Analytical laboratories ash, calcine and digest small samples and find the result by weighing. They need a tall crucible with a lid. It is heated, cooled and weighed again and again until the mass stays the same, so it must not itself gain or lose mass. Samples froth and spit: the lid has to keep spatter in and dust out, yet let gas escape. Users lift the red-hot set out of a muffle furnace into room air, or heat it over a burner in a clay triangle. They wash it in hydrochloric, nitric or sulphuric acid. Cups and lids get mixed up in the wash, so any lid must fit any cup.

The maker is a small scientific glassblowing shop, with no budget for moulds and few skilled hands. It plans 3,000 sets a year.

| Need | Target or limit |
|---|---|
| Working charge | 30 ml, at least 5 mm below the brim |
| Heaviest charge | 300 g |
| Furnace temperature | 1000 °C, then straight into room air |
| Room in the furnace, lid on | 50 mm across, 70 mm high |
| Empty mass, lid on | 40 g at most |
| Clay triangles to hang in | 50 and 63 mm a side |
| Tilt before the empty, lidded set falls on a flat bench | 15° or more |
| Gas pressure under the lid | 200 Pa at most |
| Lifting the lid | hook of 3 mm wire, or tongs squeezing with 10 N |
| Works cost | under €25 a set |

## Design

**What the heat and the balance ask for**

The set goes from 1000 °C into room air, meets hot acids and must come back to the same mass. That rules out most materials before any shape is drawn. Borosilicate glass softens near 820 °C. Platinum would do the chemistry, but even with a 0.2 mm wall a cup of this size weighs over 20 g, and the metal alone would cost many times the €25 allowed.

Glazed porcelain is the cheap rival. Its trouble is the step into cold air. If 100 K of contraction is held back, porcelain sees about 70,000 MPa × 4.5 millionths × 100 = 32 MPa. Fused quartz sees 72,000 × 0.55 millionths × 100 = 4 MPa. I choose clear fused quartz for both pieces. It is good for 1100 °C, or about 1050 °C for long spells, and the three acids leave it alone. Hydrofluoric acid, strong bases and alkali melts do attack it, and the user has to be told so.

**A cup that stands on a bench and hangs in a triangle**

The triangles set the outline. The largest circle inside an equilateral triangle is its side divided by 1.73, so the openings are 28.9 and 36.4 mm. A straight-sided cup either falls through or perches on top of the pipes. The cup must be narrower than 28.9 mm at the foot and wider than 36.4 mm above.

A bare fit is not enough. The small triangle would grip a 26 mm foot only about 5 mm up, and a 39 mm rim would be only 2.6 mm wider than the large opening. I make the foot 23 mm and the rim 42 mm, which gives about 10 mm and 5.6 mm. A 21 mm foot would fall below the 15° on the bench, and a 44 mm rim would need a lid that fills the furnace.

A cone from foot to rim would do that. With a 23 mm foot, a 42 mm rim and 49 mm of height it holds only 32 ml to the brim, so a 30 ml charge has almost no freeboard. Growing it to about 55 mm cures that within the height limit, but then the whole wall has to be worked to shape, rim included.

Instead the wall leans 17° at the bottom and blends through a 60 mm radius into an upright top. The upright part starts about 40 mm up and stays at the size of the bought tube, which saves flame time and keeps the rim round. The cup holds over 39 ml to the brim. The 30 ml level lies in the upright part, so the spare 9.5 ml or so over a 38 mm bore gives more than 8 mm of freeboard.

The foot is 23 mm to its theoretical corner. Rounding the heel to 2.5 mm leaves a flat 19 mm across. The lidded set has its centre of mass about 33 mm up, so it tips at atan(9.6 / 33), about 16°, and still over 15° with the lid pushed fully to one side.

**One wall thickness: 2 mm**

Cup, floor and lid are all 2 mm thick. At 2.5 mm the set would weigh about 44 g and miss the mass limit; at 2 mm it weighs 36 g. The load does not ask for more. A 300 g charge of 30 ml, about 39 mm deep, presses on the floor with 3.8 kPa. On a 20 mm disc held only at its edge that gives 1.2 × 0.0038 × (10 / 2)² = 0.11 MPa.

An even wall also heats and cools evenly. The inside corner at the floor has a 2 mm radius, so ash finds no crevice. The wall grows to about 2.4 mm round the heel, the one thick place in the cup.

**A lid that locates but never seals**

A flat disc is the cheapest lid, but it slides off when the set is tilted in tongs. A ground stopper stays put, but it needs grinding and can hold pressure. I use a loose cap: a flat top that lies on the rim and a skirt that hangs 6 mm down outside the cup.

Only weight holds it. The lid weighs 0.11 N and the rim touches it on a 39 mm circle, so gas lifts it at 0.11 N / 1,195 mm², just over 90 Pa. Gas then leaves through the gap inside the skirt.

That gap decides whether lids interchange. The skirt bore is 44 mm over a 42 mm cup, 2 mm of play on the diameter. If both diameters are 2 percent out the wrong way, they use up 0.8 + 0.9 = 1.7 mm, and the lid still goes on. Heat takes almost nothing: 1000 K adds 0.02 mm to the rim, and both pieces grow alike.

Play lets the lid sit off centre, so the rim is shaped for it. Its outer edge is rounded to 1.5 mm and its inner edge to 0.5 mm, which puts the crown at 39 mm. The flat under the lid is 40 mm across. The lid therefore lies flat up to 0.5 mm off centre. Further out its round inside corner rides up on the rim, by about 0.5 mm on one side when the skirt touches the cup at 1 mm.

**A handle for a hook and for tongs**

A solid knob gives a hook nothing to hold. A loop bent from rod does, but it needs bending by hand and two welds. A slice of tube standing on edge needs one saw cut and one weld. The ring is 9 mm outside with a 5 mm eye, which passes the 3 mm hook, and it is 6 mm wide.

Its wall comes from the tongs. Squeezed across its diameter with 10 N, a free ring sees a moment of 0.318 × 10 × 3.5 = 11 N·mm. On a section of 6 × 2 mm with rounded edges that is about 3 MPa, or about 3.5 MPa once the tight curve is allowed for. The usual design stress for quartz is 6.8 MPa. A 1.5 mm wall on the same ring would see over 6 MPa with that allowance, which leaves next to nothing in hand, so the wall is 2 mm.

Its width comes from a knock. On a ring 3.5 mm wide, 20 N sideways at the top would give 20 × 6 / 8.7 = 14 MPa in the two legs beside the eye, twice the design stress. At 6 mm wide it gives 20 × 6 / 26 = 4.6 MPa.

The ring sinks 0.5 mm into the lid, and the weld is run out to a 1 mm fillet all round. This leaves a neck of 7.2 × 6 mm with no notch.

**Made from tube, in the flame**

Quartz stays too stiff for ordinary glass moulds, and at 3,000 sets a year there is no money for special ones. Everything starts as bought quartz tube: 42 × 2 mm for the cup, 48 × 2 mm for the lid and 9 × 2 mm for the ring. Nothing else is bought in.

On the glass lathe the cup's tube is closed, the cone tooled and the floor paddled flat. The cup is cut to height, its rim fire-polished and rounded, and the piece annealed. This asks for a round shape, an even wall and soft corners. The lid's tube is closed and paddled flat, and its skirt stays at tube size. Its shoulder has a 4 mm radius outside and 2 mm inside about one centre, so the wall stays 2 mm round the bend.

**Order of work**

Wash the tube, form the cup and saw the ring. Fuse the ring on while the lid is still on its tube, which serves as the holder. Then cut the lid off and fire-polish the lip to 0.6 mm radii, which lead it over the rim. Anneal lid and ring together, once. Lower the lid onto the cup, check that it seats, turns and lifts freely, and wrap the two apart.

**Check against the brief**

- Charge: met, 30 ml with more than 8 mm of freeboard.
- 300 g charge: met for the floor, at 0.11 MPa. The pressure of the triangle's pipes on the hot wall is to be tested.
- 1000 °C: met by the material's limit of 1100 °C. The step into room air is to be tested, above all at the weld.
- Room: met, 48 mm across and 59.5 mm high.
- Mass: met, 36 g.
- Constant mass: to be expected of quartz in this heat and these acids, but not shown. A set must be weighed before and after repeated heats and washes.
- Triangles: the cup fits both sizes, but how steadily it hangs is to be tested, as the set's centre of mass lies above the pipes. The 50 mm one grips about 10 mm above the foot, with the centre of mass some 23 mm higher, so the lidded set is still easy to tip there. In the 63 mm one the rim is 5.6 mm wider than the opening, so only a triangle stretched to almost 73 mm a side could drop the cup upright. Either would spill a red-hot charge, so before release the lidded cup must be tried in both triangles, empty and with 300 g in it.
- Tilt: met, about 16° on a flat bench, a thin margin.
- Pressure under the lid: met, just over 90 Pa.
- Spatter and dust: the skirt reaches 6 mm down past the rim, but how well it keeps them in and out is still to be tried with a frothing charge.
- Lifting: met, a 3 mm hook in a 5 mm eye and about 3.5 MPa at 10 N, roughly half the 6.8 MPa.
- Cost: not costed. Tube-size walls, a sawn ring, a single weld and no moulds serve it, but tube, flame time and annealing have to be priced against the €25 before release.

The handle is the weak spot. A hard squeeze of 50 N across the ring takes over a third of the 48 MPa of new quartz, so a scratched ring can crack. A crack can drop a red-hot lid. Users should grip the ring by its flat sides, where a squeeze does not bend it.

design.py (build123d, millimetres) builds the pieces and their assembly, and ends with product, the parts list, where each made piece names the folder of its shop programs. Its other words: bodies: what moves as one, the first standing still; joints: a tree, each at 0 in the pose drawn; loose: taken away before the rest moves; stops: copies that meet at the end of a range; order: each copy with the way it comes from, and how far; show: about six seconds of the product at work; carries: the load of its use; yearly: how many are made in a year; spec: the ratings, loads, sizes and flows of such a product.

FILE: design.py
"""Tall-form fused quartz crucible, 30 ml, with a loose lid."""
from math import radians, tan

from build123d import *


MATERIAL = "quartz glass"
WALL = 2  # cup, floor and lid
INSIDE_R = WALL  # inside corners of cup and lid

# Crucible
RIM_D = 42
BASE_D = 23  # to the corner, before the heel is rounded
CUP_H = 49
LEAN = 17  # of the lower wall, which sits in a clay triangle of 50 or 63 mm
BELLY_R = 60
HEEL_R = 2.5
RIM_R = 1.5  # outer edge, paddled round so that the crown lies well within the lid's flat
MOUTH_R = WALL - RIM_R  # inner edge, fire-polished
BELLY_Z = (RIM_D - BASE_D) / 2 / tan(radians(LEAN))
CROWN_D = RIM_D - 2 * RIM_R  # the lid's seat
BORE_D = RIM_D - 2 * WALL
BORE_Z = BELLY_Z + WALL * tan(radians(LEAN / 2))
FLOOR_D = BASE_D - 2 * WALL * tan(radians(45 - LEAN / 2))

# Lid
LID_D = 48  # the skirt stays at the size of its tube
LID_H = 8
SHOULDER_R = INSIDE_R + WALL  # an even wall round the corner
LIP_R = 0.6  # fire-polished; leads the skirt over the rim
SKIRT_BORE = LID_D - 2 * WALL
SKIRT_H = LID_H - WALL
LID_LIFT = 20  # by hand, with no stop; the lid is free after SKIRT_H

# Handle ring: a plain slice of tube, fused onto the lid
RING_D = 9
RING_WALL = 2  # 50 N from tongs across the ring takes over a third of the strength of new quartz; 1 N of grip lifts the lid
RING_W = 6  # keeps a 20 N knock sideways at the top within the design stress
RING_EDGE_R = 0.4
RING_Z = 4  # its centre above the lid
WELD_R = 1  # blends the ring into the lid all round
EYE_D = RING_D - 2 * RING_WALL  # takes a hook or a tong's tip


def corner(sketch, diameter, z):
    """The corner of a half section at that diameter and height."""
    return sketch.vertices().sort_by_distance((diameter / 2, z, 0))[0]


def make_crucible():
    """The cup; origin in the middle of its base."""
    with BuildPart() as crucible:
        with BuildSketch(Plane.XZ) as wall:
            with BuildLine():
                outside = Polyline((0, 0), (BASE_D / 2, 0), (RIM_D / 2, BELLY_Z), (RIM_D / 2, CUP_H - RIM_R))
                inside = Polyline((0, 0), (0, WALL), (FLOOR_D / 2, WALL), (BORE_D / 2, BORE_Z),
                                  (BORE_D / 2, CUP_H - MOUTH_R))
                RadiusArc((CROWN_D / 2, CUP_H), outside @ 1, RIM_R)
                RadiusArc(inside @ 1, (CROWN_D / 2, CUP_H), MOUTH_R)
            make_face()
            fillet(corner(wall, RIM_D, BELLY_Z), BELLY_R)
            fillet(corner(wall, BORE_D, BORE_Z), BELLY_R - WALL)
            fillet(corner(wall, BASE_D, 0), HEEL_R)
            fillet(corner(wall, FLOOR_D, WALL), INSIDE_R)
        revolve(axis=Axis.Z)
    return crucible.part


def make_lid():
    """The cap with its handle ring; origin in the middle of the underside that lies on the rim."""
    with BuildPart() as lid:
        with BuildSketch(Plane.XY.offset(-SKIRT_H)):
            Circle(LID_D / 2)
        extrude(amount=LID_H)
        fillet(lid.edges().sort_by(Axis.Z)[-1], SHOULDER_R)
        with BuildSketch():
            Circle(SKIRT_BORE / 2)
        extrude(amount=-SKIRT_H, mode=Mode.SUBTRACT)
        fillet(lid.edges(Select.LAST).sort_by(Axis.Z)[-1], INSIDE_R)
        fillet(lid.faces().sort_by(Axis.Z)[0].edges(), LIP_R)
        with BuildPart() as ring:
            with BuildSketch(Plane.YZ), Locations((0, WALL + RING_Z)):
                Circle(RING_D / 2)
                Circle(EYE_D / 2, mode=Mode.SUBTRACT)
            extrude(amount=RING_W / 2, both=True)
            fillet(ring.edges().filter_by(GeomType.CIRCLE), RING_EDGE_R)
        top = lid.faces().filter_by(Plane.XY).sort_by(Axis.Z)[-1]
        fillet(top.inner_wires().edges(), WELD_R)
    return lid.part


if __name__ == "__main__":
    assembly = Compound(children=[
        Location((0, 0, 0)) * make_crucible(),  # Crucible-1
        Location((0, 0, CUP_H)) * make_lid(),  # Lid-1
    ])

product = {
    "name": "Quartz crucible with lid, tall form, 30 ml",
    "yearly": 3000,
    "pieces": {
        "Crucible": {"folder": "crucible", "material": MATERIAL, "finish": "clear"},
        "Lid": {"folder": "lid", "material": MATERIAL, "finish": "clear"},
    },
    "bodies": {"cup": ["Crucible-1"], "cover": ["Lid-1"]},
    # Only its weight holds the lid on the rim, so that hot gas can leave under it.
    "joints": [{"name": "lid", "type": "turn-slide", "on": "cup", "moves": "cover",
                "at": [0, 0, CUP_H], "axis": [0, 0, 1], "range": [0, LID_LIFT], "loose": True}],
    "stops": [{"joint": "lid.slide", "at": 0, "between": ["Lid-1", "Crucible-1"]}],
    "order": [
        {"put": ["Crucible-1"]},
        {"put": ["Lid-1"], "from": [0, 0, 1], "travel": LID_LIFT},
    ],
    "show": [
        {"move": {"lid.slide": LID_LIFT}, "seconds": 2},
        {"move": {"lid.turn": 90}, "seconds": 2},
        {"move": {"lid.slide": 0}, "seconds": 2},
    ],
    "carries": [{"on": ["Crucible-1"], "newtons": 3}],  # 30 ml of a heavy melt
    "spec": {
        "size": [LID_D, LID_D, CUP_H + WALL + RING_Z + RING_D / 2],
        "grams": 36,
        "mates": [["Crucible-1", "crucible rim 42", [0, 0, CUP_H], [0, 0, 1]],
                  ["Lid-1", "crucible lid 42", [0, 0, CUP_H], [0, 0, -1]],
                  ["Crucible-1", "crucible foot 23", [0, 0, 0], [0, 0, -1]]],
        "wetted": ["Crucible-1", "Lid-1"],
        "meets": ["air", "HCl", "HNO3", "H2SO4"],
        "range_c": [20, 1100],  # 1050 for long spells
    },
}
